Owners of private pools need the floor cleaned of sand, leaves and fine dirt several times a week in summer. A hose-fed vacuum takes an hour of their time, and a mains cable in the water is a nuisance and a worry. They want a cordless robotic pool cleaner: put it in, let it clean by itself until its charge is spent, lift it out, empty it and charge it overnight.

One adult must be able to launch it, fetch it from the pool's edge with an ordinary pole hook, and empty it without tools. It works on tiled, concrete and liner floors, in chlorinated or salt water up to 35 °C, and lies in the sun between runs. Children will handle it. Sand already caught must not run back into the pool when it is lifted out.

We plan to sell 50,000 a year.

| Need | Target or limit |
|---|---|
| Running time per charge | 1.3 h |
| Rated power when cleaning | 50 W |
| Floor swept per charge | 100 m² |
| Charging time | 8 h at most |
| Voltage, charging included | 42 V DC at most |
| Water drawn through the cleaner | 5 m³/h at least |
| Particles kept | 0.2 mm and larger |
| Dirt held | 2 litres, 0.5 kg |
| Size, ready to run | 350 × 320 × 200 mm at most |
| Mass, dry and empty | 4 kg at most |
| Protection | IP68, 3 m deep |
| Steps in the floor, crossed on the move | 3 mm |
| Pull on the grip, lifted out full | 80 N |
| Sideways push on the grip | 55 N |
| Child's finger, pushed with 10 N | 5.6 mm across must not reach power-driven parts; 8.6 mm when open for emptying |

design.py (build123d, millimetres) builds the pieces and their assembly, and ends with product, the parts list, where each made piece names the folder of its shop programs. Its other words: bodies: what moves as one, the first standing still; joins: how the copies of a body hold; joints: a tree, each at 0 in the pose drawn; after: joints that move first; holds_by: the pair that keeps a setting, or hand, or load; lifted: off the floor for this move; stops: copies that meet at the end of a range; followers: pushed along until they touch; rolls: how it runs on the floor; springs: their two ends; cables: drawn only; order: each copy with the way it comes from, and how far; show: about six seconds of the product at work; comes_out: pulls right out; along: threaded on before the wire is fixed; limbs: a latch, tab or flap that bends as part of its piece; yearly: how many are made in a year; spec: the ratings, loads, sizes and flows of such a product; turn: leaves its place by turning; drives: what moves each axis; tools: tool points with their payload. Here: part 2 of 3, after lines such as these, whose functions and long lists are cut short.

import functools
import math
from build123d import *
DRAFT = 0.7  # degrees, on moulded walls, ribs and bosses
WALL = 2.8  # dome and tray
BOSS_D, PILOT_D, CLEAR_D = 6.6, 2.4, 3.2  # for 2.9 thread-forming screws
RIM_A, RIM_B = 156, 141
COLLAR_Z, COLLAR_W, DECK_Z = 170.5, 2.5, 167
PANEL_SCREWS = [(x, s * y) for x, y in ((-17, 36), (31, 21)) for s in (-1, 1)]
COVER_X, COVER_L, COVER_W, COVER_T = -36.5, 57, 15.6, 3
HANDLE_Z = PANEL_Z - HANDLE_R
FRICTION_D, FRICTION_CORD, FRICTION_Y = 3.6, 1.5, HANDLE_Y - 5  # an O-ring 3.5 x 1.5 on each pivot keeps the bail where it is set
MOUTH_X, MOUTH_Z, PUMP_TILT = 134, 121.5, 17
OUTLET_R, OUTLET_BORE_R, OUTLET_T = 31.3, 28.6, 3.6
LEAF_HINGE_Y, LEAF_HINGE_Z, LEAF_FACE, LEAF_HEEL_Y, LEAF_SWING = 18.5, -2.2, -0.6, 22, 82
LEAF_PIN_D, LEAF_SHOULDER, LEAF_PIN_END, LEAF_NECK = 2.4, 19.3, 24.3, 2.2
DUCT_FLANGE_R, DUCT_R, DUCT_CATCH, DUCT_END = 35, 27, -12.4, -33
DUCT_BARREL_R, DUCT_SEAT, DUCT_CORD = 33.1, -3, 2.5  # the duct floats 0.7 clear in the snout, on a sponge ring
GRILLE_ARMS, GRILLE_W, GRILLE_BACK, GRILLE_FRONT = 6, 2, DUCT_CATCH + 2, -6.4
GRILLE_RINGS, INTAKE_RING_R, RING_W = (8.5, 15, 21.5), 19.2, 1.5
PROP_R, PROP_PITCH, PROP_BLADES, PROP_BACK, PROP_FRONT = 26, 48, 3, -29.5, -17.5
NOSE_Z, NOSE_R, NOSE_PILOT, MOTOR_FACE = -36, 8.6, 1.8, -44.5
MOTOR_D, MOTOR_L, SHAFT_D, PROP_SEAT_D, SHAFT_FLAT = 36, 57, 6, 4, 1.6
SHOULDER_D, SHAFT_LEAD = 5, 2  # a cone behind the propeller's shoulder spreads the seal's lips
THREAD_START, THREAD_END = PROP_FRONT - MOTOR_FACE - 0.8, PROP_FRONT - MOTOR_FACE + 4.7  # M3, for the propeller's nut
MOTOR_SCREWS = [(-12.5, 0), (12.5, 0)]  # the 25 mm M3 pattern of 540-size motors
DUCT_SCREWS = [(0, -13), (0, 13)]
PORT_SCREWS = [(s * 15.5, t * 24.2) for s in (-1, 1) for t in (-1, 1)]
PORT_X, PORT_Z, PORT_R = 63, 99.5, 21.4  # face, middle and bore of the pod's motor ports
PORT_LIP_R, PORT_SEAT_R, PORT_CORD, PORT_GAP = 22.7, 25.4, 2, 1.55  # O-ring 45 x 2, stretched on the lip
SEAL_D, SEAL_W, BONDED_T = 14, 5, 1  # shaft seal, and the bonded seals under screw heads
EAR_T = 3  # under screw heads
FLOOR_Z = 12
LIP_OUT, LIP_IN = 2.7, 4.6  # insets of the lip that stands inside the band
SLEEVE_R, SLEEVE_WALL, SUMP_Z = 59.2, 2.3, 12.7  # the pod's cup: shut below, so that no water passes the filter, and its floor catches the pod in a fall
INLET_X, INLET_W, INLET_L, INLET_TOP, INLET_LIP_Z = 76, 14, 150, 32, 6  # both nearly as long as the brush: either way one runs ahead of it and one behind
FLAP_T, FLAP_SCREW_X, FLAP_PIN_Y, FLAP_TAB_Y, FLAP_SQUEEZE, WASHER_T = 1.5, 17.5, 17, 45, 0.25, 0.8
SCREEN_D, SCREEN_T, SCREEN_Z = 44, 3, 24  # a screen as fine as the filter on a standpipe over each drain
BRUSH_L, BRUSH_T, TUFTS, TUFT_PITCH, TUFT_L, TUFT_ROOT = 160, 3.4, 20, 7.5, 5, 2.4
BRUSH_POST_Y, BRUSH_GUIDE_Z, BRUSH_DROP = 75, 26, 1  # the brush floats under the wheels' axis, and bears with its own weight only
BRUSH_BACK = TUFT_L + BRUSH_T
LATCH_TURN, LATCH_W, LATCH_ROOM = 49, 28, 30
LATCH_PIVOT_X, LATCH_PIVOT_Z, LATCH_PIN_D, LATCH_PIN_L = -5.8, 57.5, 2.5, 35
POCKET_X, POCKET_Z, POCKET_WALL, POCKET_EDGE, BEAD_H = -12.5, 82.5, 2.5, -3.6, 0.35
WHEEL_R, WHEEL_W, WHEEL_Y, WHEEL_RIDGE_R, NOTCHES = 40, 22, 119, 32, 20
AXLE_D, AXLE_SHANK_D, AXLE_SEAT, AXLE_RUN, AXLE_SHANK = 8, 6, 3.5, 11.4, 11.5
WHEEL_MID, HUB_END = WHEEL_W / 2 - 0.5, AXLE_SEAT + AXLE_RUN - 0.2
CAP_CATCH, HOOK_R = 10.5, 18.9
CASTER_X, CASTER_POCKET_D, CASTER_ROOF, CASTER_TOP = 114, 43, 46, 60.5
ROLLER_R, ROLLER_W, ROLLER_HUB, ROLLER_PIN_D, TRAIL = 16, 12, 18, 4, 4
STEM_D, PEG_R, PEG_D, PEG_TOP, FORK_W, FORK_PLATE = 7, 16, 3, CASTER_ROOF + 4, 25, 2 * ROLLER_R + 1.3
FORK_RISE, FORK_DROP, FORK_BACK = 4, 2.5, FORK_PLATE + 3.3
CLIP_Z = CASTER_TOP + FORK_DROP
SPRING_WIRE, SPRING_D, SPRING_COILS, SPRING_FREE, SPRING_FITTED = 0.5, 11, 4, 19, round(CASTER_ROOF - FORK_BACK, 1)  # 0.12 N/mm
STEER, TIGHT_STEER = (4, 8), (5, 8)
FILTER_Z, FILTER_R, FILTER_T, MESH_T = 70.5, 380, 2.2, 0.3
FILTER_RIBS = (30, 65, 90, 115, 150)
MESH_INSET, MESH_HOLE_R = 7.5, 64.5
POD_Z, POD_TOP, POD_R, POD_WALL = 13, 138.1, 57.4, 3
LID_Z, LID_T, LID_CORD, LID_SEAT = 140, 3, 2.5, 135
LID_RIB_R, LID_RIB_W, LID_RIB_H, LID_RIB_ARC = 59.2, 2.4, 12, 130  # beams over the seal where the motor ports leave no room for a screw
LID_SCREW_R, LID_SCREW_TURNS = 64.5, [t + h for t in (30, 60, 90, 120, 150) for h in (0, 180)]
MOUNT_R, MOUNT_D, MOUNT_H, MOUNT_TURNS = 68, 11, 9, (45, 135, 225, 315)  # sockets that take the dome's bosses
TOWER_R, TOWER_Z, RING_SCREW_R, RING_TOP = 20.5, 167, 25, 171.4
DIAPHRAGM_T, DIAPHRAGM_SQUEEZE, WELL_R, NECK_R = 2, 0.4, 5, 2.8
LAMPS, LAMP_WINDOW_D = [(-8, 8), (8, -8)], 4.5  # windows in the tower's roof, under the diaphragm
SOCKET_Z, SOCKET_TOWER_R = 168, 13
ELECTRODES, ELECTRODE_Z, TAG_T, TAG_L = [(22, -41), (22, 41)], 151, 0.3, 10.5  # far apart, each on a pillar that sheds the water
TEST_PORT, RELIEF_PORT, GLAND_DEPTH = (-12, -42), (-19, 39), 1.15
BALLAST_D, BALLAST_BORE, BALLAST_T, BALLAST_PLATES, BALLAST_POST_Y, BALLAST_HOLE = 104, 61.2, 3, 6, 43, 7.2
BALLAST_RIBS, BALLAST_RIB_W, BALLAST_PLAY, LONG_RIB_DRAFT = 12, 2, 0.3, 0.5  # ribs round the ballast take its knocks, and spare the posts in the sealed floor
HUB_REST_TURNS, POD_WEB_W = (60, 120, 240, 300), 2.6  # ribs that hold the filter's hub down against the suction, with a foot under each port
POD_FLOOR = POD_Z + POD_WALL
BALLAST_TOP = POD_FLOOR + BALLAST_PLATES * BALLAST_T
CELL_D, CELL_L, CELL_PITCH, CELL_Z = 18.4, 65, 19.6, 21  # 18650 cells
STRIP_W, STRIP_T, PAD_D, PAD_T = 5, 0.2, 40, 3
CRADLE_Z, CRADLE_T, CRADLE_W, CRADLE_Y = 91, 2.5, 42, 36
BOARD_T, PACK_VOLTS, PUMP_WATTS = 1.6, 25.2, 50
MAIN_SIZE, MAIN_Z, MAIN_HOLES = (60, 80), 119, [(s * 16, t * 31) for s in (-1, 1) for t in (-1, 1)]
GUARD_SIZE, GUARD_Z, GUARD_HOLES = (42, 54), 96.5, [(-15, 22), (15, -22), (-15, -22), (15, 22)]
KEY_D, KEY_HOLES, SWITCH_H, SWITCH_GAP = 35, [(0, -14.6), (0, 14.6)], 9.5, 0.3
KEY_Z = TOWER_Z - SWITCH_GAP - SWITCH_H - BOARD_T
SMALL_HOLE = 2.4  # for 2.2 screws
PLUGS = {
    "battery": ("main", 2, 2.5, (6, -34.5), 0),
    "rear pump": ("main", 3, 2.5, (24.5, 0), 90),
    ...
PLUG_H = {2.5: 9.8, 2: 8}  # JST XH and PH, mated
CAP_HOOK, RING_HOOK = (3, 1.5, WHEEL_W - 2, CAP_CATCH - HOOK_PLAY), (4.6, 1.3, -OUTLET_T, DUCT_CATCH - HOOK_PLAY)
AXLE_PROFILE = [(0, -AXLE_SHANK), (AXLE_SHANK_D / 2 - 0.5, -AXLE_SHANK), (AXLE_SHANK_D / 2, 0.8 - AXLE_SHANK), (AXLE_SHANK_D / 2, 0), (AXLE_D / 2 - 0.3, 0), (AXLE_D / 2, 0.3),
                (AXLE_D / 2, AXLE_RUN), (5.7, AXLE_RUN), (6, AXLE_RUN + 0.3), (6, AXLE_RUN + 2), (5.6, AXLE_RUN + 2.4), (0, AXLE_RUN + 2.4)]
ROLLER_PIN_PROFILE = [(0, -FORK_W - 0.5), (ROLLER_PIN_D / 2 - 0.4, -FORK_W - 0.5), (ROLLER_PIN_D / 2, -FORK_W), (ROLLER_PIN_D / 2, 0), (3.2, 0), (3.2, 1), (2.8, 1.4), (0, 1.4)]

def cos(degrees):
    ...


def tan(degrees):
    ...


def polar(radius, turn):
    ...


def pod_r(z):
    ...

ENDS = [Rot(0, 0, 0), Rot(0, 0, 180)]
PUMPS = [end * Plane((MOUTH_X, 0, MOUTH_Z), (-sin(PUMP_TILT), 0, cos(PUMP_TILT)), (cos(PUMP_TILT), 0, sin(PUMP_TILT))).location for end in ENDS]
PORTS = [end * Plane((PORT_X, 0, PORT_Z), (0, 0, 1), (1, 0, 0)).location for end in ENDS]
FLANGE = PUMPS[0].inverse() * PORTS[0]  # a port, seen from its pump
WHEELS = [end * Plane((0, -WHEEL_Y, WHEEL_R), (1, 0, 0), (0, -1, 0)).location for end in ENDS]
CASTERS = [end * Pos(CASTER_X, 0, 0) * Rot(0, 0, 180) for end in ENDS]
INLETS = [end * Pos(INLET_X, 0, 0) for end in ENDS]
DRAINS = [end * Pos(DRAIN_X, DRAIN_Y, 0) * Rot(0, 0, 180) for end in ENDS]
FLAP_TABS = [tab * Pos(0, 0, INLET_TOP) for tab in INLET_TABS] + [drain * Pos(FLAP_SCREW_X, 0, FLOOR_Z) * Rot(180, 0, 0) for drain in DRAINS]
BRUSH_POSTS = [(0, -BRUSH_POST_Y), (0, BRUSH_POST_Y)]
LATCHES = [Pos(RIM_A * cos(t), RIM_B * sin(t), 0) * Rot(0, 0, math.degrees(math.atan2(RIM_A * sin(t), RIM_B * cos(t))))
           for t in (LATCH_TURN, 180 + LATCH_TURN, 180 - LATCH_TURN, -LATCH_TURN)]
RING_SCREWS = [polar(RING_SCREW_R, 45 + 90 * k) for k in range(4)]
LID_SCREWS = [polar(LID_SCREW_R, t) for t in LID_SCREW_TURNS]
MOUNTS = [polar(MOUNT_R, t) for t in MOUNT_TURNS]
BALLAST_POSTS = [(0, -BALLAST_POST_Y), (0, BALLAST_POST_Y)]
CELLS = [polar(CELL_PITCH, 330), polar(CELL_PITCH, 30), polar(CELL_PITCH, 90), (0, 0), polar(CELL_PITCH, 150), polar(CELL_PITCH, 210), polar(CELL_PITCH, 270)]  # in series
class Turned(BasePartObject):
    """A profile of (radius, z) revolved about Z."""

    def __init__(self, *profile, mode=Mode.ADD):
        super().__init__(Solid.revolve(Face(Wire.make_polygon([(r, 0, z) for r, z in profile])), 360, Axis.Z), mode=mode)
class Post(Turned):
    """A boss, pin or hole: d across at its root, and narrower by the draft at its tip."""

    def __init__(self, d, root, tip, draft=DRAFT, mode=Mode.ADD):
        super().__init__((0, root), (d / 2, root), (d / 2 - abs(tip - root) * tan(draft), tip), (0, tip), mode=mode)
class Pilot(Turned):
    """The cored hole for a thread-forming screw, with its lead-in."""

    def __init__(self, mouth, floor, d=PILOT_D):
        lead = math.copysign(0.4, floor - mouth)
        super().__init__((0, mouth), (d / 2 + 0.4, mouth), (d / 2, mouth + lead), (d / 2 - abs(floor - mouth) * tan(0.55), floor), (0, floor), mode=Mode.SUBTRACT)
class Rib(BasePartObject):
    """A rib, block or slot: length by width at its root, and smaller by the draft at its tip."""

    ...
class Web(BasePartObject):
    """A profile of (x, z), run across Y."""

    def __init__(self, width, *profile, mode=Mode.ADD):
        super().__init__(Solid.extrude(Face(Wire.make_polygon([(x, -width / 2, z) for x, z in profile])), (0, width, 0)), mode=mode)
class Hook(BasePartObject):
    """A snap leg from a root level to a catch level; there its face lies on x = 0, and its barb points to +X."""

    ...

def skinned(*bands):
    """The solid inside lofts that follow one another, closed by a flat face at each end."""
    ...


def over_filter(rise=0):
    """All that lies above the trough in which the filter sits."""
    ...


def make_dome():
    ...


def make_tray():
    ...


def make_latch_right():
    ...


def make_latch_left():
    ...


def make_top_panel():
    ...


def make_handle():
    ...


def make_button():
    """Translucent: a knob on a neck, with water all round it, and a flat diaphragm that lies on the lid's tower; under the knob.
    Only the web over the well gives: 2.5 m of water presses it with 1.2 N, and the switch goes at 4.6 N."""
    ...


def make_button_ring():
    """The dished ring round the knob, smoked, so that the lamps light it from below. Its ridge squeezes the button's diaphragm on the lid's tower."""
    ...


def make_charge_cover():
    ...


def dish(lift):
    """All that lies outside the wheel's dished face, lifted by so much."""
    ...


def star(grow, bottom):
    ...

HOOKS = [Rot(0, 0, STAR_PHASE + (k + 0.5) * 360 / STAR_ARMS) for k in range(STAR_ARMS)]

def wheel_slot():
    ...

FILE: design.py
def make_wheel():
    with BuildPart() as hollow:
        Post(2 * WHEEL_R - 7.8, -1, WHEEL_W)
        add(dish(-3.2), mode=Mode.SUBTRACT)
        Turned((0, -2), (AXLE_D / 2 + 2.6, -2), (AXLE_D / 2 + 2.9, HUB_END - 3.5), (9, HUB_END - 1), (9.1, WHEEL_W), (0, WHEEL_W), mode=Mode.SUBTRACT)
        with Locations(*[hook * Pos(HOOK_R + 10.1, 0, 0) for hook in HOOKS]):
            Rib(20, 2, CAP_CATCH, WHEEL_W, -DRAFT, mode=Mode.SUBTRACT)
    with BuildPart() as seat:
        add(star(0.3, WHEEL_W - 6))
        add(dish(-1.1), mode=Mode.INTERSECT)
    with BuildPart() as wheel:
        Turned((0, 0), (WHEEL_R - 1.2, 0), (WHEEL_R - 0.3, 1), (WHEEL_R, WHEEL_MID), (WHEEL_R - 0.3, WHEEL_W - 2.4), (WHEEL_R - 2.6, WHEEL_W + 1), (0, WHEEL_W + 1))
        add([dish(0), hollow.part], mode=Mode.SUBTRACT)
        add(seat.part, mode=Mode.SUBTRACT)
        for side, phase in ((1, 0), (-1, 180 / NOTCHES)):  # two rows of notches
            with BuildSketch(Plane.XY.offset(WHEEL_MID + side * 1.5)):
                with PolarLocations(WHEEL_R + 0.6, NOTCHES, phase):
                    RectangleRounded(6, 4.6, 1.7)
            extrude(amount=side * WHEEL_W / 2, taper=-1.5, mode=Mode.SUBTRACT)
        Turned((0, -1), (9, -1), (9, AXLE_SEAT + 0.2), (AXLE_D / 2 + 0.6, AXLE_SEAT + 0.2), (AXLE_D / 2 + 0.22, AXLE_SEAT + 0.6), (AXLE_D / 2 + 0.12, HUB_END),
               (6.5, HUB_END), (6.6, WHEEL_W), (0, WHEEL_W), mode=Mode.SUBTRACT)  # bore
        with Locations(*HOOKS):
            add(wheel_slot(), mode=Mode.SUBTRACT)
    return wheel.part


def make_hub_cap():
    centre = WHEEL_W - 2.3
    with BuildPart() as cap:
        add(star(0, WHEEL_W - 6))
        add(dish(-1.1), mode=Mode.INTERSECT)
        add(dish(0.7), mode=Mode.SUBTRACT)
        with BuildSketch(Plane.XZ):
            with BuildLine():
                crown = RadiusArc((0, centre + 1.3), (9.3, centre), 34)
                Polyline(crown @ 1, (0, centre), crown @ 0)
            make_face()
        revolve(axis=Axis.Z)
        with Locations(*[hook * Pos(HOOK_R, 0, 0) for hook in HOOKS]):
            Hook(*CAP_HOOK)
    return cap.part


def make_axle():
    """Its shank is knurled, and pressed home to the shoulder."""
    with BuildPart() as axle:
        Turned(*AXLE_PROFILE)
    return axle.part


def fork_room():
    with BuildPart() as room:  # slot for the roller, and core of the stem
        Rib(50, ROLLER_HUB + 0.2, FORK_PLATE + 0.3, -20, -DRAFT)
        Post(4, FORK_PLATE, CLIP_Z - 1.5)
    return room.part


def make_fork():
    """Carries an end roller. It slides up to its shoulder and down to its clip; the peg keeps it to one side."""
    plate, shoulder, collar = FORK_PLATE, CASTER_ROOF - FORK_RISE, SPRING_D / 2 - SPRING_WIRE - 0.3
    with BuildPart() as fork:
        with BuildSketch(Plane.XZ) as side:
            Polygon((-PEG_R - 2.2, FORK_BACK), (-PEG_R - 2.2, plate), (-8, plate), (TRAIL - 5, ROLLER_R - 5.5), (TRAIL + 6, ROLLER_R - 5.5), (TRAIL + 7, FORK_BACK), align=None)
            fillet(side.vertices().group_by(Axis.Y)[0], 4.5)
        extrude(amount=FORK_W / 2, both=True, taper=DRAFT)
        Post(2 * PEG_R + 5.6, FORK_BACK + 1, 0, 0, mode=Mode.INTERSECT)
        Turned((0, plate + 2), (collar, plate + 2), (collar, shoulder), (STEM_D / 2, shoulder), (STEM_D / 2, CLIP_Z), (2, CLIP_Z), (2, CLIP_Z + 0.85), (STEM_D / 2, CLIP_Z + 0.85),
               (STEM_D / 2, CLIP_Z + 2), (STEM_D / 2 - 0.8, CLIP_Z + 2.8), (0, CLIP_Z + 2.8))  # groove for a DIN 6799 clip of 4
        add(fork_room(), mode=Mode.SUBTRACT)
        with Locations((-PEG_R, 0)):
            Turned((0, plate + 2), (PEG_D / 2, plate + 2), (PEG_D / 2, PEG_TOP - 0.5), (PEG_D / 2 - 0.5, PEG_TOP), (0, PEG_TOP))
        with Locations(Pos(TRAIL, 0, ROLLER_R) * Rot(90, 0, 0)):
            Cylinder(ROLLER_PIN_D / 2 - 0.02, FORK_W, mode=Mode.SUBTRACT)
    return fork.part


def make_fork_spring():
    return make_washer(SPRING_D - 2 * SPRING_WIRE, SPRING_D, SPRING_FITTED)


def make_roller():
    """Its long bore keeps it square to the pin."""
    half, hub, bore = ROLLER_W / 2, ROLLER_HUB / 2, ROLLER_PIN_D / 2 + 0.07
    with BuildPart() as roller:
        with BuildSketch(Plane.XZ):
            with BuildLine():
                tread = ThreePointArc((ROLLER_R, 0), (ROLLER_R - 0.2, 3), (ROLLER_R - 0.9, half - 0.5))
                Polyline(tread @ 1, (ROLLER_R - 2.6, half - 0.5), (ROLLER_R - 2.9, 1.2), (bore + 2.4, 1.2), (bore + 2, hub), (bore + 0.4, hub), (bore + 0.08, hub - 0.3), (bore, 0), tread @ 0)
            make_face()
            mirror(about=Plane.XZ)
        revolve(axis=Axis.Z)
    return roller.part


def make_roller_pin():
    with BuildPart() as pin:  # knurled under the head
        Turned(*ROLLER_PIN_PROFILE)
    return pin.part


# ---------------------------------------------------------------- Flaps, brush, filter
def flap_holes(y=0):
    return [(FLAP_SCREW_X, y, 5), (FLAP_SCREW_X, y - FLAP_PIN_Y, 3), (FLAP_SCREW_X, y + FLAP_PIN_Y, 3)]


def make_inlet_flap():
    with BuildPart() as flap:
        with BuildSketch() as outline:
            Rectangle(INLET_W + 7, INLET_L + 8)
            with Locations((FLAP_SCREW_X - 3, -FLAP_TAB_Y), (FLAP_SCREW_X - 3, FLAP_TAB_Y)):
                Rectangle(18, 2 * FLAP_PIN_Y + 10)
            fillet(outline.vertices(), 2)
            for hx, hy, d in flap_holes(-FLAP_TAB_Y) + flap_holes(FLAP_TAB_Y):
                with Locations((hx, hy)):
                    Circle(d / 2, mode=Mode.SUBTRACT)
        extrude(amount=FLAP_T)
    return flap.part


def make_drain_flap():
    with BuildPart() as flap:
        with BuildSketch():
            with Locations((5.5, 0)):
                RectangleRounded(36, 2 * FLAP_PIN_Y + 10, 3)
            for hx, hy, d in flap_holes():
                with Locations((hx, hy)):
                    Circle(d / 2, mode=Mode.SUBTRACT)
        extrude(amount=FLAP_T)
    return flap.part


def make_drain_screen():
    r, gauze = SCREEN_D / 2, SCREEN_T / 2
    with BuildPart() as screen:
        Turned((0, gauze), (r - 3, gauze), (r - 3, 0), (r - 0.5, 0), (r, 0.5), (r, SCREEN_T), (r - 3, SCREEN_T), (r - 3, gauze + MESH_T), (0, gauze + MESH_T))
    return screen.part


def make_brush_bar():
    """Slides in the tray on two posts, under whose washers it hangs when the robot is lifted."""
    top = BRUSH_GUIDE_Z + BRUSH_DROP
    with BuildPart() as bar:
        Rib(8, BRUSH_L, BRUSH_BACK, TUFT_L, 1)
        with Locations(*BRUSH_POSTS):
            Post(BOSS_D, BRUSH_BACK, top)
            Pilot(top, top - 10)
            Post(2.6, TUFT_L, top - 12, mode=Mode.SUBTRACT)
        with GridLocations(0, TUFT_PITCH, 1, TUFTS):
            Post(2.91, TUFT_L, TUFT_L + TUFT_ROOT, 0, mode=Mode.SUBTRACT)
    return bar.part


def make_tuft():
    with BuildPart() as tuft:  # its tips lie on the floor
        Turned((0, TUFT_ROOT), (1.5, TUFT_ROOT), (1.5, 0), (2.3, -TUFT_L), (0, -TUFT_L))
    return tuft.part


def filter_outline(inset, gap):
    """The oval, notched round the four latch pockets."""
    with BuildSketch(Plane.XY.offset(FILTER_Z - 6)) as outline:
        Ellipse(RIM_A - inset, RIM_B - inset)
        with Locations(*LATCHES):
            RectangleRounded(2 * (POCKET_WALL - POCKET_X + gap), LATCH_ROOM + 2 * (POCKET_WALL + gap), gap, mode=Mode.SUBTRACT)
    return outline.sketch


def filter_layer(low, high):
    with BuildPart() as layer:
        add(over_filter(low))
        add(over_filter(high), mode=Mode.SUBTRACT)
    return layer.part


def make_mesh():
    with BuildPart() as mesh:
        extrude(filter_outline(MESH_INSET, 3), 45)
        Post(2 * MESH_HOLE_R, FILTER_Z - 6, FILTER_Z + 20, 0, mode=Mode.SUBTRACT)
        add(filter_layer(0, MESH_T), mode=Mode.INTERSECT)
    return mesh.part


def make_filter_frame():
    """The mesh is heat-welded into a rebate underneath; skirts go inside the tray's lip and round the pod's cup."""
    hub_r = MESH_HOLE_R + 4.5
    with BuildPart() as windows:
        extrude(filter_outline(MESH_INSET + 5, 7), 45)
        Post(2 * hub_r, FILTER_Z - 6, FILTER_Z + 40, 0, mode=Mode.SUBTRACT)
        with Locations(*[Rot(0, 0, t) for t in (0, *FILTER_RIBS)]):
            Rib(2 * RIM_A, 5, FILTER_Z - 6, FILTER_Z + 40, 0, mode=Mode.SUBTRACT)
    with BuildPart() as ribs:
        with Locations(*[Rot(0, 0, t + h) * Pos(95, 0, 0) for t in FILTER_RIBS for h in (0, 180)]):
            Rib(66, 2.2, FILTER_Z, FILTER_Z + 32)
        add(filter_layer(FILTER_T - 0.5, FILTER_T + 4), mode=Mode.INTERSECT)
    with BuildPart() as skirt:
        extrude(filter_outline(LIP_IN + 0.5, 0.8), 45)
        with BuildSketch(Plane.XY.offset(FILTER_Z - 6)):
            Ellipse(RIM_A - MESH_INSET + 0.8, RIM_B - MESH_INSET + 0.8)
        extrude(amount=45, mode=Mode.SUBTRACT)
        cup = SLEEVE_R + SLEEVE_WALL + 0.3
        Turned((cup + 0.15, FILTER_Z - 6), (cup + 1.5, FILTER_Z - 6), (cup + 1.7, FILTER_Z + 8), (cup, FILTER_Z + 8))
        add(filter_layer(-2.8, 0.5), mode=Mode.INTERSECT)
    with BuildPart() as frame:
        extrude(filter_outline(LIP_OUT + 0.3, 0.4), 45)
        add(windows.part, mode=Mode.SUBTRACT)
        Post(2 * SLEEVE_R, FILTER_Z - 6, FILTER_Z + 20, 0, mode=Mode.SUBTRACT)
        add(filter_layer(0, FILTER_T), mode=Mode.INTERSECT)
        add([ribs.part, skirt.part])
        add(make_mesh(), mode=Mode.SUBTRACT)
    return frame.part


# ---------------------------------------------------------------- Pumps, in a pump's coordinates
TABS = [Rot(0, 0, 90 * k) for k in range(4)]


def leaf_bearings():
    """The leaves' pins click in through a neck, which the duct then closes."""
    with BuildPart() as bearings:
        with BuildSketch(Plane.YZ):
            with Locations((-LEAF_HINGE_Y, LEAF_HINGE_Z), (LEAF_HINGE_Y, LEAF_HINGE_Z)):
                Circle(LEAF_PIN_D / 2 + 0.12)
                Rectangle(LEAF_NECK, 2, align=(Align.CENTER, Align.MAX))
        extrude(amount=OUTLET_R, both=True)
    return bearings.part


def make_outlet_ring():
    with BuildPart() as outlet:
        Turned((OUTLET_BORE_R, 0), (OUTLET_R - 0.4, 0), (OUTLET_R, -0.4), (OUTLET_R, -OUTLET_T), (OUTLET_BORE_R, -OUTLET_T))
        with BuildSketch(Plane.XY.offset(-OUTLET_T)):  # cheeks beside the leaves
            Circle(OUTLET_BORE_R + 0.5)
            Rectangle(2 * OUTLET_R, 2 * LEAF_HEEL_Y + 1.2, mode=Mode.SUBTRACT)
        extrude(amount=1.6)
        add(leaf_bearings(), mode=Mode.SUBTRACT)
        with Locations(*[tab * Pos(OUTLET_R, 0, 0) for tab in TABS]):  # snap into the duct
            Hook(*RING_HOOK)
    return outlet.part


def make_outlet_leaf():
    """The leaf on the +Y side; half a turn gives the other."""
    y, shoulder = LEAF_HINGE_Y, LEAF_SHOULDER
    with BuildPart() as leaf:
        with BuildSketch(Plane.XY.offset(-OUTLET_T)):
            Circle(OUTLET_BORE_R - 0.45)
            side = [(30, 0.12), (30, 7.5), (shoulder + 0.6, y), (shoulder, y), (14.5, LEAF_HEEL_Y)]
            Polygon(*side, *[(-u, v) for u, v in side[::-1]], align=None, mode=Mode.INTERSECT)
        extrude(amount=OUTLET_T + LEAF_FACE)
        with BuildSketch(Plane.YZ):  # bevel of the heel
            Polygon((y - 0.8, LEAF_FACE), (LEAF_HEEL_Y, LEAF_FACE - 1.7), (LEAF_HEEL_Y, LEAF_FACE), align=None)
        extrude(amount=OUTLET_R, both=True, mode=Mode.SUBTRACT)
        for side in (-1, 1):  # relief round the pins; its corner lands on the ring and ends the swing
            with BuildSketch(Plane.YZ.offset(side * shoulder)):
                Polygon((y - 2.75, -OUTLET_T), (y + 1, -OUTLET_T), (y + 1, LEAF_FACE), (y - 2, LEAF_FACE), align=None)
            extrude(amount=side * 8, mode=Mode.SUBTRACT)
        with Locations(Pos(0, y, LEAF_HINGE_Z) * Rot(0, 90, 0)):
            Cylinder(LEAF_PIN_D / 2, 2 * LEAF_PIN_END)
    return leaf.part


def make_duct():
    """Shroud of the propeller, with guard ribs and a hub that is centred on the motor housing and screwed to it."""
    socket, wall, hub = OUTLET_R + 0.15, DUCT_BARREL_R, NOSE_R + 1.8
    with BuildPart() as pilot:  # two arcs round the housing's nose; its screw bosses stand between them
        Turned((NOSE_R + 0.07, NOSE_Z), (hub, NOSE_Z), (hub - 0.1, NOSE_Z - NOSE_PILOT), (NOSE_R + 0.5, NOSE_Z - NOSE_PILOT), (NOSE_R + 0.1, NOSE_Z - NOSE_PILOT + 0.4))
        Rib(BOSS_D + 0.4, 2 * hub + 1, NOSE_Z, NOSE_Z - NOSE_PILOT, 0, mode=Mode.SUBTRACT)
    with BuildPart() as duct:
        Turned((DUCT_R + 0.35, -OUTLET_T), (DUCT_R + 2.1, -OUTLET_T), (DUCT_R + 2.2, DUCT_CATCH + 2), (socket, DUCT_CATCH + 2), (socket + 0.12, -0.4), (socket + 0.7, -0.4),
               (DUCT_FLANGE_R, DUCT_SEAT + 0.9), (DUCT_FLANGE_R, DUCT_SEAT), (wall, DUCT_SEAT), (wall - 0.12, DUCT_CATCH + 0.4), (wall - 0.5, DUCT_CATCH), (DUCT_R + 2.3, DUCT_CATCH),
               (DUCT_R + 2.05, DUCT_END), (DUCT_R, DUCT_END))
        with BuildSketch(Plane.XY.offset(NOSE_Z)):
            Circle(INTAKE_RING_R + RING_W / 2)  # gaps of 8 at most keep a child's finger out of the intake
            Circle(INTAKE_RING_R - RING_W / 2, mode=Mode.SUBTRACT)
            Circle(hub)
            SlotCenterToCenter(26, 8, rotation=90)
            with PolarLocations(0, 3, 30, 180):
                Rectangle(2 * DUCT_R + 3, 2.4)
            Circle(4.5, mode=Mode.SUBTRACT)
            with Locations(*DUCT_SCREWS):
                Circle(CLEAR_D / 2 + 0.1, mode=Mode.SUBTRACT)
        extrude(amount=DUCT_END - NOSE_Z)
        add(pilot.part)
        with PolarLocations(DUCT_R - 3.5, 6, 30):
            Web(2, (-6, DUCT_END), (4.5, DUCT_END), (4.5, DUCT_END + 2.6), (2, DUCT_END + 2.6))
        with Locations(*[tab * Pos(socket - 1.1, 0, 0) for tab in TABS]):
            Rib(2.1, 5.4, DUCT_CATCH, DUCT_CATCH + 2, 0, mode=Mode.SUBTRACT)
        with PolarLocations(DUCT_R + 1, GRILLE_ARMS):
            Rib(3.4, GRILLE_W + 0.2, GRILLE_BACK, -OUTLET_T, -0.5, mode=Mode.SUBTRACT)
    return duct.part


def make_finger_guard():
    """Gaps of 5.2 at most keep a small child's finger off the propeller. Its arms stand in notches of the duct, under the outlet ring."""
    reach = DUCT_R + 2.2
    with BuildPart() as guard:
        for r in GRILLE_RINGS:
            Turned((r - RING_W / 2, GRILLE_BACK), (r + RING_W / 2, GRILLE_BACK), (r + RING_W / 2 - 0.1, GRILLE_FRONT), (r - RING_W / 2 + 0.1, GRILLE_FRONT))
        with PolarLocations(0, GRILLE_ARMS // 2, 0, 180):
            Rib(2 * reach, GRILLE_W, GRILLE_BACK, GRILLE_FRONT)
        with PolarLocations(reach - 1, GRILLE_ARMS):
            Rib(2, GRILLE_W, GRILLE_BACK, -OUTLET_T - 0.1)
    return guard.part


BLADE_ROWS = [(-39, PROP_R - 5, 1.0), (-22, PROP_R - 0.6, 1.6), (0, PROP_R, 1.9), (22, PROP_R - 0.4, 1.6), (39, PROP_R - 3.5, 1.0)]  # turn, tip radius, thickness


def blade_z(turn):
    """A left-handed helix: turning anticlockwise about Z throws the water outward."""
    return (PROP_BACK + PROP_FRONT) / 2 - PROP_PITCH * turn / 360


PROP_PARTING = [*[(turn, blade_z(turn)) for turn in range(-40, 41, 20)], (60, blade_z(0))]  # along a blade, and back to the next


def make_propeller():
    with BuildPart() as blade:
        for turn, tip, t in BLADE_ROWS:
            with BuildSketch(Plane.XZ.rotated((0, 0, turn))):
                z = blade_z(turn)
                Polygon((4.5, z - 0.7 * t), (tip, z - t / 2), (tip, z + t / 2), (4.5, z + 0.7 * t), align=None)
        loft()
    parting = [(turn + k * 360 / PROP_BLADES, z) for k in range(PROP_BLADES) for turn, z in PROP_PARTING]
    back, front = ([Vector(*polar(5.6, turn), z) for turn, _ in parting] for z in (PROP_BACK, PROP_FRONT))
    waist = [Vector(*polar(5.85, turn), z) for turn, z in parting]  # the hub is widest along the parting
    with BuildPart() as propeller:
        add(skinned([back, waist], [waist, front]))
        with PolarLocations(0, PROP_BLADES):
            add(blade.part)
        with BuildSketch(Plane.XY.offset(PROP_BACK)):
            Circle(PROP_SEAT_D / 2 + 0.05)
            with Locations((SHAFT_FLAT + 0.05, 0)):
                Rectangle(2, SHAFT_D, align=(Align.MIN, Align.CENTER), mode=Mode.SUBTRACT)
        extrude(amount=PROP_FRONT - PROP_BACK, mode=Mode.SUBTRACT)
    return propeller.part


def make_motor_housing():
    """Holds the motor and its shaft seal; its slanted flange lies on the O-ring of the pod's port."""
    front, back, lean = MOTOR_FACE + 3, MOTOR_FACE - 45, EAR_T * tan(PUMP_TILT)
    with BuildPart() as housing:
        Turned((0, NOSE_Z), (NOSE_R, NOSE_Z), (NOSE_R + 0.1, front), (18.5, front), (20.5, front - 2), (21.1, back), (0, back))
        split(bisect_by=Plane(FLANGE))
        with BuildSketch(Plane(FLANGE)):
            Circle(PORT_SEAT_R + 0.6)
            with Locations(*PORT_SCREWS):
                Circle(4.6)
            with Locations(*[(x - lean / 2, y) for x, y in PORT_SCREWS]):
                SlotOverall(CLEAR_D + lean, CLEAR_D, mode=Mode.SUBTRACT)
        extrude(amount=EAR_T / cos(PUMP_TILT), dir=(0, 0, 1))
        with Locations(FLANGE):  # pilot
            Post(2 * PORT_R - 0.2, 0, -1.4, PUMP_TILT + 1)
        Turned((0, NOSE_Z), (SEAL_D / 2 + 0.4, NOSE_Z), (SEAL_D / 2 - 0.1, NOSE_Z - 0.6), (SEAL_D / 2 - 0.15, NOSE_Z - SEAL_W - 0.2), (4, NOSE_Z - SEAL_W - 0.2), (4, MOTOR_FACE + 1.6),
               (6.55, MOTOR_FACE + 1.6), (6.6, MOTOR_FACE), (MOTOR_D / 2 + 0.15, MOTOR_FACE), (MOTOR_D / 2 + 0.6, back), (0, back), mode=Mode.SUBTRACT)
        with Locations(*DUCT_SCREWS):
            Post(BOSS_D, front, NOSE_Z)
            Pilot(NOSE_Z, NOSE_Z - 7.1)
        with Locations((0, -9.3), (0, 9.3)):
            Rib(2, 2.8, front, NOSE_Z)
        with Locations(*MOTOR_SCREWS):
            Post(3.2, MOTOR_FACE, front, 0, mode=Mode.SUBTRACT)
    return housing.part


def make_motor():
    """Origin in the middle of its mounting face."""
    r = MOTOR_D / 2
    with BuildPart() as motor:
        Turned((SHAFT_D / 2 + 0.02, 1.5), (6.2, 1.5), (6.5, 1.2), (6.5, 0), (r - 0.6, 0), (r, -0.6), (r, 9 - MOTOR_L), (r - 0.4, 9 - MOTOR_L), (r - 0.4, 1 - MOTOR_L), (r - 1.4, -MOTOR_L),
               (0, -MOTOR_L), (0, -12), (SHAFT_D / 2 + 0.02, -12))
        with Locations(*MOTOR_SCREWS):
            Post(3, 0, -6, 0, mode=Mode.SUBTRACT)
    return motor.part


def make_motor_shaft():
    """The nut clamps the propeller on its shoulder, and the flat drives it."""
    shoulder = PROP_BACK - MOTOR_FACE
    with BuildPart() as shaft:
        Turned((0, -11.9), (SHAFT_D / 2, -11.9), (SHAFT_D / 2, shoulder - SHAFT_LEAD), (SHOULDER_D / 2, shoulder), (PROP_SEAT_D / 2, shoulder), (PROP_SEAT_D / 2, THREAD_START - 0.4), (1.5, THREAD_START),
               (1.5, THREAD_END - 0.3), (1.2, THREAD_END), (0, THREAD_END))
        with Locations((SHAFT_FLAT + 1, 0)):
            Rib(2, SHAFT_D, shoulder, THREAD_START, 0, mode=Mode.SUBTRACT)
    return shaft.part


def make_shaft_seal():
    r, out = SHAFT_D / 2, SEAL_D / 2  # two lips with grease between them
    with BuildPart() as seal:
        Turned((out - 0.3, 0), (out, 0.4), (out, SEAL_W), (out - 1.2, SEAL_W), (out - 1.2, 1.4), (r + 1.7, 1.4), (r + 1.7, SEAL_W - 0.4), (r + 0.8, SEAL_W - 0.4), (r, SEAL_W - 1.3), (r, SEAL_W - 1.6),
               (r + 0.8, 1.5), (r, 0.7), (r, 0.4), (r + 1, 0))
    return seal.part


# ---------------------------------------------------------------- Pod
def pod_room(top=POD_TOP):
    with BuildPart() as room:
        Turned((0, POD_FLOOR), (POD_R - POD_WALL - 1.5, POD_FLOOR), (pod_r(POD_FLOOR + 1.5) - POD_WALL, POD_FLOOR + 1.5), (pod_r(top) - POD_WALL, top), (0, top))
    return room.part


def make_pod():
    root, web = -16, -4.5
    with BuildPart() as rests:
        with Locations(*[Rot(0, 0, t) * Pos(LID_SCREW_R + web, 0, 0) for t in HUB_REST_TURNS]):
            Rib(5, POD_WEB_W, LID_SEAT, FILTER_Z, LONG_RIB_DRAFT)
        add(over_filter(FILTER_T), mode=Mode.INTERSECT)
        with Locations(*[port * Pos(-PORT_SEAT_R, 0, 0) for port in PORTS]):
            Rib(2 * (PORT_Z - PORT_SEAT_R - FILTER_Z - FILTER_T), POD_WEB_W, -PORT_GAP, root, -LONG_RIB_DRAFT)
    with BuildPart() as nest:
        r, mouth = BALLAST_D / 2 + BALLAST_PLAY, BALLAST_TOP + 5
        with PolarLocations(r + 1.5, BALLAST_RIBS, 180 / BALLAST_RIBS):
            Rib(5, BALLAST_RIB_W, POD_FLOOR, mouth, LONG_RIB_DRAFT)
        Turned((0, POD_FLOOR), (r, POD_FLOOR), (r + (BALLAST_TOP - POD_FLOOR) * tan(DRAFT), BALLAST_TOP), (r + POD_WALL, mouth), (0, mouth), mode=Mode.SUBTRACT)
    with BuildPart() as pod:
        Turned((0, POD_Z), (POD_R - 3, POD_Z), (pod_r(POD_Z + 3), POD_Z + 3), (pod_r(LID_SEAT), LID_SEAT), (pod_r(LID_SEAT), POD_TOP), (0, POD_TOP))
        with Locations(*PORTS):
            Post(2 * PORT_SEAT_R, -PORT_GAP, root, -DRAFT)
            Post(2 * PORT_LIP_R, -PORT_GAP, 0)
            for x, y in PORT_SCREWS:
                with Locations(Pos(x, y, 0) * Rot(0, 0, math.degrees(math.atan2(y, x)))):
                    Post(BOSS_D, 0, root, -DRAFT)
                    with Locations((-3, 0)):
                        Rib(3, 4, -PORT_GAP, root, -DRAFT)
        with Locations(*[Rot(0, 0, t) * Pos(LID_SCREW_R, 0, 0) for t in LID_SCREW_TURNS]):
            Post(BOSS_D + 0.4, LID_SEAT, LID_SEAT - 11)
            with Locations((web, 0)):
                Rib(5, POD_WEB_W, LID_SEAT, LID_SEAT - 11)
            Pilot(LID_SEAT, LID_SEAT - 9)
        add(rests.part)
        add(pod_room(), mode=Mode.SUBTRACT)
        add(nest.part)
        with Locations(*PORTS):
            Post(2 * PORT_R, 0, root, mode=Mode.SUBTRACT)
            with Locations(*PORT_SCREWS):
                Pilot(0, -10.7)
        with Locations(*BALLAST_POSTS):
            Post(BALLAST_HOLE - 0.3, POD_FLOOR, BALLAST_TOP - 1)  # short, so that the screw clamps the thinnest stack
            Pilot(BALLAST_TOP - 1, POD_FLOOR + 0.5)
    return pod.part

def gland(face):
    """The hole for an M8 fitting in a wall of the lid, with the seat of its O-ring 8 x 1.5."""
    with BuildPart() as hole:
        Turned((0, face - LID_T), (4.05, face - LID_T), (4.05, face - GLAND_DEPTH), (5.9, face - GLAND_DEPTH), (5.9, face), (0, face))
    return hole.part


LID_LIP_R = pod_r(POD_TOP) - POD_WALL - 0.3  # holds the O-ring 110 x 2.5, stretched by 1%; the outer lip centres the lid


def make_pod_lid():
    top, outer, inner = LID_Z + LID_T, pod_r(LID_SEAT) + 0.2, LID_LIP_R
    with BuildPart() as beam:
        r, half = LID_RIB_R, LID_RIB_W / 2
        with BuildSketch(Plane.XZ.rotated((0, 0, -LID_RIB_ARC / 2))):
            Polygon((r - half, top), (r + half, top), (r + half - 0.2, top + LID_RIB_H), (r - half + 0.2, top + LID_RIB_H), align=None)
        revolve(axis=Axis.Z, revolution_arc=LID_RIB_ARC)
    with BuildPart() as gusset:
        foot = RING_SCREW_R + 6
        with Locations(((foot + MOUNT_R) / 2, 0)):
            Rib(MOUNT_R - foot, LID_RIB_W, top, top + MOUNT_H)
        Web(2 * LID_RIB_W, (foot, top), (MOUNT_R, top), (MOUNT_R, top + MOUNT_H), (LID_RIB_R - 8, top + MOUNT_H), (foot, top + 1), mode=Mode.INTERSECT)
    with BuildPart() as lid:
        with BuildSketch(Plane.XY.offset(LID_Z)):
            Circle(outer + 1.5)
            for reach, width, turns in ((LID_SCREW_R, 8.6, LID_SCREW_TURNS), (MOUNT_R, MOUNT_D + 0.4, MOUNT_TURNS)):
                with Locations(*[Rot(0, 0, t) * Pos(reach - 6, 0, 0) for t in turns]):
                    SlotCenterToCenter(12, width)
        extrude(amount=LID_T)
        lip = LID_SEAT + 0.5
        Turned((outer, LID_Z), (outer + 1.5, LID_Z), (outer + 1.42, lip), (outer + 0.45, lip), (outer + 0.06, lip + 0.5))
        Turned((inner, LID_Z), (inner - 2, LID_Z), (inner - 1.9, lip), (inner - 1, lip), (inner - 0.03, POD_TOP))  # the ring rolls on over its cone
        with Locations(*LID_SCREWS):
            Post(5.6, LID_Z, LID_SEAT)
            Post(CLEAR_D, LID_SEAT, top, -DRAFT, mode=Mode.SUBTRACT)
        with Locations(*ENDS):
            add(beam.part)
        with Locations(*[Rot(0, 0, t) for t in MOUNT_TURNS]):
            add(gusset.part)
        with Locations(*MOUNTS):
            Post(MOUNT_D, top, top + MOUNT_H)
            Turned((0, LID_Z), (CLEAR_D / 2, LID_Z), (CLEAR_D / 2, top), (BOSS_D / 2 + 0.15, top), (BOSS_D / 2 + 0.27, top + MOUNT_H - 0.8), (BOSS_D / 2 + 0.9, top + MOUNT_H), (0, top + MOUNT_H), mode=Mode.SUBTRACT)
        Post(2 * TOWER_R, TOWER_Z, top, -DRAFT)  # button tower
        with Locations(*RING_SCREWS):
            Post(BOSS_D - 0.6, TOWER_Z, top, -DRAFT)
            Pilot(TOWER_Z, TOWER_Z - 10.5)
            Post(2.8, LID_Z, TOWER_Z - 13, mode=Mode.SUBTRACT)
        with PolarLocations(TOWER_R + 1, 4, 45):
            Rib(3, 1.8, TOWER_Z, top, -DRAFT)
        Turned((0, LID_Z), (TOWER_R - 2.1, LID_Z), (TOWER_R - 2.5, TOWER_Z - 2.6), (WELL_R + 0.3, TOWER_Z - 2.6), (WELL_R + 0.2, TOWER_Z), (0, TOWER_Z), mode=Mode.SUBTRACT)
        with Locations(*LAMPS):
            Post(LAMP_WINDOW_D, TOWER_Z, TOWER_Z - 2.6, -DRAFT, mode=Mode.SUBTRACT)
        with Locations(*KEY_HOLES):
            Post(4.4, TOWER_Z - 2, KEY_Z + BOARD_T)
            Pilot(KEY_Z + BOARD_T, TOWER_Z - 3, 1.8)
        with Locations((COVER_X, 0)):  # socket tower
            Post(2 * SOCKET_TOWER_R, SOCKET_Z, top, -DRAFT)
            Turned((0, LID_Z), (SOCKET_TOWER_R - 2.1, LID_Z), (SOCKET_TOWER_R - 2.5, SOCKET_Z - LID_T), (0, SOCKET_Z - LID_T), mode=Mode.SUBTRACT)
            add(gland(SOCKET_Z), mode=Mode.SUBTRACT)
        with Locations(RELIEF_PORT):
            add(gland(top), mode=Mode.SUBTRACT)
        with Locations(*ELECTRODES):
            Post(8.2, ELECTRODE_Z, top, -DRAFT)
            Post(3.1, ELECTRODE_Z, LID_Z, -DRAFT, mode=Mode.SUBTRACT)
        with Locations(TEST_PORT):
            Post(BOSS_D, LID_Z, LID_Z - 4)
            Pilot(top, LID_Z - 4)
    return lid.part


def make_ballast_plate():
    with BuildPart() as plate:
        with BuildSketch():
            Circle(BALLAST_D / 2)
            Circle(BALLAST_BORE / 2, mode=Mode.SUBTRACT)
            with Locations(*BALLAST_POSTS):
                Circle(BALLAST_HOLE / 2, mode=Mode.SUBTRACT)
        extrude(amount=BALLAST_T)
    return plate.part


def make_cell_holder():
    """The cells' ends lie on z = 0, on six feet between which the strips run."""
    with BuildPart() as holder:
        with Locations(*CELLS):
            Post(CELL_D + 3.2, 0, 7)
        with PolarLocations(CELL_PITCH / math.sqrt(3), 6):
            Post(6, 0, 7)
        with Locations(*CELLS):
            Turned((0, 0), (CELL_D / 2 + 0.12, 0), (CELL_D / 2 + 0.19, 7), (0, 7), mode=Mode.SUBTRACT)
        with BuildSketch():
            with PolarLocations(CELL_PITCH / math.sqrt(3), 6):
                RegularPolygon(4.6, 3, rotation=60)
        extrude(amount=-3)
        with PolarLocations(CELL_PITCH / math.sqrt(3), 6):
            Post(1.8, -3, 4, mode=Mode.SUBTRACT)
    return holder.part


def make_cell_strip(length=CELL_PITCH):
    with BuildPart() as strip:
        with BuildSketch():
            with Locations((length / 2, 0)):
                RectangleRounded(length + 6, STRIP_W, 1)
        extrude(amount=STRIP_T)
    return strip.part


def make_end_tab():
    return make_cell_strip(CELL_D / 2 - 3)


def make_foam_pad():
    with BuildPart() as pad:
        Post(PAD_D, 0, PAD_T, 0)
    return pad.part


def cradle_room():
    with BuildPart() as room:
        Rib(CRADLE_W - 2 * CRADLE_T, 2 * (CRADLE_Y - CRADLE_T), CRADLE_Z, BALLAST_TOP, -1)
        Rib(CRADLE_W + 8, 2 * CRADLE_Y - 14, CRADLE_Z, BALLAST_TOP, -1)
    return room.part


def make_cradle():
    """A bridge that clamps ballast and battery, and carries both boards."""
    top, foot = CRADLE_Z + CRADLE_T, BALLAST_TOP + EAR_T
    with BuildPart() as cradle:
        Rib(CRADLE_W, 2 * CRADLE_Y, top, BALLAST_TOP, -1)
        Rib(18, 2 * BALLAST_POST_Y + 10, foot, BALLAST_TOP, -1)
        with Locations(*[(s * 7.5, t * (CRADLE_Y + 0.5), 0) for s in (-1, 1) for t in (-1, 1)]):
            Rib(2.2, 14, foot, foot + 24)
        add(cradle_room(), mode=Mode.SUBTRACT)
        with Locations(*[(s * 6, t * (CRADLE_Y - 4.4)) for s in (-1, 1) for t in (-1, 1)]):  # centre the battery
            Rib(1.8, 5.4, CRADLE_Z, CRADLE_Z - 11)
        with Locations(*BALLAST_POSTS):
            Post(CLEAR_D, BALLAST_TOP, foot, 0, mode=Mode.SUBTRACT)
        with Locations(*MAIN_HOLES):
            Post(BOSS_D - 0.6, MAIN_Z, top, -DRAFT)
            Pilot(MAIN_Z, MAIN_Z - 10)
            Post(2.6, CRADLE_Z, MAIN_Z - 12, 0.55, mode=Mode.SUBTRACT)
        with Locations(*GUARD_HOLES):
            Post(5, GUARD_Z, top, -DRAFT)
            Pilot(GUARD_Z, CRADLE_Z, 1.8)
    return cradle.part


def bare_board(size, holes, hole):
    with BuildPart() as board:
        with BuildSketch():
            RectangleRounded(*size, 3)
            with Locations(*holes):
                Circle(hole / 2, mode=Mode.SUBTRACT)
        extrude(amount=BOARD_T)
    return board.part


def make_main_board():
    return bare_board(MAIN_SIZE, MAIN_HOLES, CLEAR_D)


def make_protection_board():
    return bare_board(GUARD_SIZE, GUARD_HOLES, SMALL_HOLE)


def make_button_board():
    with BuildPart() as board:
        with BuildSketch():
            Circle(KEY_D / 2)
            with Locations(*KEY_HOLES):
                Circle(SMALL_HOLE / 2, mode=Mode.SUBTRACT)
        extrude(amount=BOARD_T)
    return board.part


# ---------------------------------------------------------------- Standard parts
def make_screw(d, length, pointed=True):
    """Pan head with a cross recess."""
    r, head, high = d / 2, 0.94 * d, 0.8 * d
    tip = [(0.2 * r, -length), (r, 0.8 * d - length)] if pointed else [(r - 0.35, -length), (r, 0.35 - length)]
    with BuildPart() as screw:
        Turned((0, -length), *tip, (r, 0), (head, 0), (head, 0.55 * high), (0.62 * head, high), (0, high))
        with PolarLocations(0, 2, 0, 180):
            Web(0.22 * d, (-0.5 * d, high), (-0.12 * d, 0.3 * high), (0.12 * d, 0.3 * high), (0.5 * d, high), mode=Mode.SUBTRACT)
    return screw.part


def make_washer(bore, outside, thickness):
    with BuildPart() as washer:
        Turned((bore / 2, 0), (outside / 2, 0), (outside / 2, thickness), (bore / 2, thickness))
    return washer.part


def make_nut(d, flats, height, collar=0):
    with BuildPart() as nut:
        with BuildSketch():
            RegularPolygon(flats / 2, 6, major_radius=False)
        extrude(amount=height)
        if collar:
            Post(flats - 0.4, height, height + collar, 10)
        Post(d, 0, height + collar, 0, mode=Mode.SUBTRACT)
    return nut.part


def make_o_ring(bore, cord):
    with BuildPart() as o_ring:
        Torus((bore + cord) / 2, cord / 2)
    return o_ring.part


def make_e_clip():
    with BuildPart() as clip:
        with BuildSketch():
            Circle(4.5)
            Circle(2, mode=Mode.SUBTRACT)
            Polygon((0, 1.67), (0, -1.67), (2, -1.67), (5, -3), (5, 3), (2, 1.67), align=None, mode=Mode.SUBTRACT)
        extrude(amount=0.7)
    return clip.part


def make_latch_pin():
    r = LATCH_PIN_D / 2
    with BuildPart() as pin:
        Turned((0, 0), (r - 0.25, 0), (r, 0.25), (r, LATCH_PIN_L - 0.25), (r - 0.25, LATCH_PIN_L), (0, LATCH_PIN_L))
    return pin.part


def make_cell():
    r = CELL_D / 2
    with BuildPart() as cell:
        Turned((0, 0), (r - 0.4, 0), (r, 0.5), (r, 63.3), (r - 0.4, 63.8), (3.3, 63.8), (3.3, CELL_L), (0, CELL_L))
    return cell.part


def make_thermistor():
    with BuildPart() as bead:
        Turned((0, 0), (1, 0), (1.5, 0.6), (1.5, 6.4), (1, 7), (0, 7))
    return bead.part


def make_charge_socket():
    """Takes a 5.5 x 2.1 barrel plug. Its moulded body and the cover's plug keep both contacts out of the water, so that the electrodes' current has no other way to minus."""
    with BuildPart() as socket:
        Turned((0, -13), (3.3, -13), (3.3, -10), (4, -10), (4, 0), (6.8, 0), (6.8, 1.5), (6.2, 2.1), (3.2, 2.1), (2.85, 1.7), (2.85, -8), (1, -8), (1, -0.5), (0, 0))
        with Locations((-2.2, 0), (2.2, 0)):
            Rib(0.4, 2.2, -13, -17, 0)
    return socket.part


def make_relief_valve():
    """Depth presses it shut; gas from a failed cell lifts it, and leaves under the dome."""
    with BuildPart() as valve:
        Turned((0, -9), (3.5, -9), (4, -8.5), (4, 0), (6.8, 0), (6.8, 2), (5.5, 2), (5.5, 6), (4.8, 6.7), (0, 6.7))
    return valve.part


def make_solder_tag():
    with BuildPart() as tag:
        with BuildSketch():
            Circle(2.75)
            SlotCenterPoint((TAG_L / 2, 0), (TAG_L, 0), 3)
            Circle(1.6, mode=Mode.SUBTRACT)
            with Locations((TAG_L, 0)):
                Circle(0.7, mode=Mode.SUBTRACT)
        extrude(amount=TAG_T)
    return tag.part


def make_switch_body():
    with BuildPart() as body:
        Rib(6, 6, 0, 3.5, 0)
        with Locations((0, -2.25), (0, 2.25)):
            Rib(9, 0.7, 0, 0.3, 0)
        Post(3.7, 2.2, 3.5, 0, mode=Mode.SUBTRACT)
    return body.part


def make_switch_plunger():
    with BuildPart() as plunger:
        Post(3.5, 2.7, SWITCH_H, 0)
    return plunger.part


def make_connector(ways, pitch):
    """A shrouded header with its keyed plug in it; the ways lie along X."""
    length, depth, high = (ways + 0.95) * pitch, 2.25 * pitch, PLUG_H[pitch]
    with BuildPart() as connector:
        Rib(length, depth, 0, high - 2.5, 0)
        Rib(length - 1.6, depth - 1.5, high - 2.5, high, 0)
        with Locations((0, depth / 2 - 0.5)):
            Rib(pitch, 1, high - 2.5, high - 0.8, 0)
    return connector.part


# ---------------------------------------------------------------- Assembly
FLIP = Rot(180, 0, 0)
LEAVES = [pump * end for pump in PUMPS for end in ENDS]
FORKS = [caster * Rot(0, 0, -STEER[0]) for caster in CASTERS]
ROLLERS = [fork * Pos(TRAIL, 0, ROLLER_R) * Rot(90, 0, 0) for fork in FORKS]
TAGS = [Pos(x, y, LID_Z - TAG_T) * Rot(0, 0, -math.copysign(90, y)) for x, y in ELECTRODES]
FLAP_SEATS = [inlet * Pos(0, 0, INLET_TOP) for inlet in INLETS] + [drain * Pos(0, 0, FLOOR_Z) * FLIP for drain in DRAINS]
BOARD_FACES = {"main": Pos(0, 0, MAIN_Z + BOARD_T), "guard": Pos(0, 0, GUARD_Z + BOARD_T), "key": Pos(0, 0, KEY_Z) * FLIP}
PLUG_PLACES = {name: BOARD_FACES[board] * Pos(*at) * Rot(0, 0, turn) for name, (board, ways, pitch, at, turn) in PLUGS.items()}
CELL_TOP, LID_TOP = CELL_Z + CELL_L, LID_Z + LID_T
SOCKET, RELIEF = Pos(COVER_X, 0, SOCKET_Z), Pos(*RELIEF_PORT, LID_TOP)
THERMISTOR = Pos(*polar(CELL_PITCH * cos(30) + math.sqrt((CELL_D / 2 + 1.5) ** 2 - (CELL_PITCH / 2) ** 2), 240), CELL_Z + CELL_L / 2)


def strip_place(k):
    """The strip from cell k to the next: under the pack and on top of it in turn."""
    (x, y), (u, v) = CELLS[k], CELLS[k + 1]
    return Pos(x, y, CELL_TOP if k % 2 else CELL_Z - STRIP_T) * Rot(0, 0, math.degrees(math.atan2(v - y, u - x)))


if __name__ == "__main__":
    latch_right, latch_left, latch_pin = make_latch_right(), make_latch_left(), make_latch_pin()
    wheel, hub_cap, axle = make_wheel(), make_hub_cap(), make_axle()
    fork, spring, roller, roller_pin, e_clip = make_fork(), make_fork_spring(), make_roller(), make_roller_pin(), make_e_clip()
    inlet_flap, drain_flap, screen, tuft = make_inlet_flap(), make_drain_flap(), make_drain_screen(), make_tuft()
    outlet_ring, leaf, duct, guard, propeller, housing = make_outlet_ring(), make_outlet_leaf(), make_duct(), make_finger_guard(), make_propeller(), make_motor_housing()
    motor, shaft, seal, port_ring, lock_nut = make_motor(), make_motor_shaft(), make_shaft_seal(), make_o_ring(2 * PORT_LIP_R, PORT_CORD), make_nut(3, 5.5, 2.4, 1.6)
    ballast, cell, holder, strip, tab, pad = make_ballast_plate(), make_cell(), make_cell_holder(), make_cell_strip(), make_end_tab(), make_foam_pad()
    electrode, solder_tag, small_nut, gland_nut = make_screw(3, 16, False), make_solder_tag(), make_nut(3, 5.5, 2.4), make_nut(8, 13, 4)
    duct_seal, friction_ring, gland_ring = make_o_ring(2 * DUCT_BARREL_R, DUCT_CORD), make_o_ring(FRICTION_D, FRICTION_CORD), make_o_ring(8, 1.5)
    screw_short, screw, screw_long, screw_small, motor_screw = make_screw(2.9, 9.5), make_screw(2.9, 13), make_screw(2.9, 16), make_screw(2.2, 6.5), make_screw(3, 8, False)
    flap_washer, sealing_washer, plug_2, plug_3 = make_washer(3.2, 9, WASHER_T), make_washer(3.1, 7.5, BONDED_T), make_connector(2, 2.5), make_connector(3, 2.5)
    assembly = Compound(children=[
        Location() * make_tray(),  # Tray-1
        Location() * make_dome(),  # Dome-1
        *[place * latch_right for place in LATCHES[:2]],  # Right latch
        *[place * latch_left for place in LATCHES[2:]],  # Left latch
        *[place * Pos(LATCH_PIVOT_X, LATCH_PIN_L / 2, LATCH_PIVOT_Z) * Rot(90, 0, 0) * latch_pin for place in LATCHES],  # Latch pin
        *[place * wheel for place in WHEELS],  # Wheel
        *[place * hub_cap for place in WHEELS],  # Hub cap
        *[place * Pos(0, 0, AXLE_SEAT) * axle for place in WHEELS],  # Axle
        *[place * fork for place in FORKS],  # Fork
        *[place * roller for place in ROLLERS],  # Roller
        *[place * Pos(0, 0, FORK_W / 2) * roller_pin for place in ROLLERS],  # Roller pin
        *[place * Pos(0, 0, CLIP_Z) * e_clip for place in FORKS],  # Fork clip
        *[place * Pos(0, 0, FORK_BACK) * spring for place in CASTERS],  # Fork spring
        *[place * inlet_flap for place in FLAP_SEATS[:2]],  # Inlet flap
        *[place * drain_flap for place in FLAP_SEATS[2:]],  # Drain flap
        *[place * Pos(0, 0, SCREEN_Z) * screen for place in DRAINS],  # Drain screen
        *[place * Pos(0, 0, FLAP_T - FLAP_SQUEEZE) * flap_washer for place in FLAP_TABS],  # Flap washer
        *[place * Pos(0, 0, FLAP_T - FLAP_SQUEEZE + WASHER_T) * screw_short for place in FLAP_TABS],  # Flap screw
        Location() * make_brush_bar(),  # Brush bar-1
        *[Pos(0, (k - (TUFTS - 1) / 2) * TUFT_PITCH, TUFT_L) * tuft for k in range(TUFTS)],  # Bristle tuft
        *[Pos(x, y, BRUSH_GUIDE_Z + BRUSH_DROP) * flap_washer for x, y in BRUSH_POSTS],  # Brush washer
        *[Pos(x, y, BRUSH_GUIDE_Z + BRUSH_DROP + WASHER_T) * screw_short for x, y in BRUSH_POSTS],  # Brush screw
        Location() * make_filter_frame(),  # Filter frame-1
        Location() * make_mesh(),  # Filter mesh-1
        Location() * make_top_panel(),  # Top panel-1
        Location() * make_handle(),  # Handle-1
        *[Pos(0, s * FRICTION_Y, HANDLE_Z) * Rot(90, 0, 0) * friction_ring for s in (-1, 1)],  # Handle O-ring
        Pos(COVER_X, 0, 0) * make_charge_cover(),  # Charge cover-1
        *[Pos(x, y, DECK_Z - WALL) * FLIP * screw_short for x, y in PANEL_SCREWS],  # Panel screw
        *[place * outlet_ring for place in PUMPS],  # Outlet ring
        *[place * leaf for place in LEAVES],  # Outlet leaf
        *[place * duct for place in PUMPS],  # Duct
        *[place * Pos(0, 0, DUCT_SEAT - 0.4 * DUCT_CORD) * duct_seal for place in PUMPS],  # Duct seal
        *[place * Pos(x, y, DUCT_END) * screw_short for place in PUMPS for x, y in DUCT_SCREWS],  # Duct screw
        *[place * guard for place in PUMPS],  # Finger guard
        *[place * propeller for place in PUMPS],  # Propeller
        *[place * Pos(0, 0, PROP_FRONT) * lock_nut for place in PUMPS],  # Propeller nut
        *[place * housing for place in PUMPS],  # Motor housing
        *[place * Pos(0, 0, MOTOR_FACE) * motor for place in PUMPS],  # Pump motor
        *[place * Pos(0, 0, MOTOR_FACE) * shaft for place in PUMPS],  # Pump motor shaft
        *[place * Pos(0, 0, NOSE_Z - SEAL_W - 0.2) * seal for place in PUMPS],  # Shaft seal
        *[place * Pos(x, y, MOTOR_FACE + 3) * sealing_washer for place in PUMPS for x, y in MOTOR_SCREWS],  # Sealing washer
        *[place * Pos(x, y, MOTOR_FACE + 3 + BONDED_T) * motor_screw for place in PUMPS for x, y in MOTOR_SCREWS],  # Motor screw
        *[place * Pos(0, 0, -PORT_GAP / 2) * port_ring for place in PORTS],  # Port O-ring
        *[place * Pos(x, y, EAR_T) * screw for place in PORTS for x, y in PORT_SCREWS],  # Housing screw
        Location() * make_pod(),  # Pod-1
        Location() * make_pod_lid(),  # Pod lid-1
        Pos(0, 0, (POD_TOP + LID_Z) / 2) * make_o_ring(2 * LID_LIP_R, LID_CORD),  # Lid O-ring-1
        *[Pos(x, y, LID_TOP) * screw_long for x, y in LID_SCREWS],  # Lid screw
        *[Pos(x, y, LID_Z) * FLIP * screw for x, y in MOUNTS],  # Pod screw
        Pos(*TEST_PORT, LID_TOP) * sealing_washer,  # Sealing washer-5
        Pos(*TEST_PORT, LID_TOP + BONDED_T) * screw_short,  # Leak test screw-1
        *[Pos(x, y, ELECTRODE_Z) * sealing_washer for x, y in ELECTRODES],  # Sealing washer
        *[Pos(x, y, ELECTRODE_Z + BONDED_T) * electrode for x, y in ELECTRODES],  # Water electrode
        *[place * solder_tag for place in TAGS],  # Electrode tag
        *[place * FLIP * small_nut for place in TAGS],  # Electrode nut
        RELIEF * make_relief_valve(),  # Relief valve-1
        RELIEF * Pos(0, 0, -GLAND_DEPTH / 2) * gland_ring,  # Valve O-ring-1
        RELIEF * Pos(0, 0, -LID_T) * FLIP * gland_nut,  # Valve nut-1
        Location() * make_button(),  # Button-1
        Location() * make_button_ring(),  # Button ring-1
        *[Pos(x, y, RING_TOP) * screw for x, y in RING_SCREWS],  # Button ring screw
        Pos(0, 0, KEY_Z) * make_button_board(),  # Button board-1
        Pos(0, 0, KEY_Z + BOARD_T) * make_switch_body(),  # Power switch-1
        Pos(0, 0, KEY_Z + BOARD_T) * make_switch_plunger(),  # Power switch plunger-1
        *[Pos(x, y, KEY_Z) * FLIP * screw_small for x, y in KEY_HOLES],  # Small board screw
        SOCKET * make_charge_socket(),  # Charge socket-1
        SOCKET * Pos(0, 0, -GLAND_DEPTH / 2) * gland_ring,  # Socket O-ring-1
        SOCKET * Pos(0, 0, -LID_T) * FLIP * gland_nut,  # Socket nut-1
        *[Pos(0, 0, POD_FLOOR + k * BALLAST_T) * ballast for k in range(BALLAST_PLATES)],  # Ballast plate
        *[Pos(0, 0, z) * pad for z in (POD_FLOOR, CRADLE_Z - PAD_T)],  # Foam pad
        *[place * holder for place in (Pos(0, 0, CELL_Z), Pos(0, 0, CELL_TOP) * FLIP)],  # Cell holder
        *[(Pos(x, y, CELL_Z) if k % 2 else Pos(x, y, CELL_TOP) * FLIP) * cell for k, (x, y) in enumerate(CELLS)],  # Cell
        *[strip_place(k) * strip for k in range(len(CELLS) - 1)],  # Cell strip
        *[place * tab for place in (Pos(*CELLS[0], CELL_TOP), Pos(*CELLS[-1], CELL_Z - STRIP_T))],  # End tab
        THERMISTOR * make_thermistor(),  # Thermistor-1
        Location() * make_cradle(),  # Cradle-1
        *[Pos(x, y, BALLAST_TOP + EAR_T) * screw for x, y in BALLAST_POSTS],  # Cradle screw
        Pos(0, 0, GUARD_Z) * make_protection_board(),  # Protection board-1
        *[Pos(x, y, GUARD_Z + BOARD_T) * screw_small for x, y in GUARD_HOLES],  # Small board screw
        Pos(0, 0, MAIN_Z) * make_main_board(),  # Main board-1
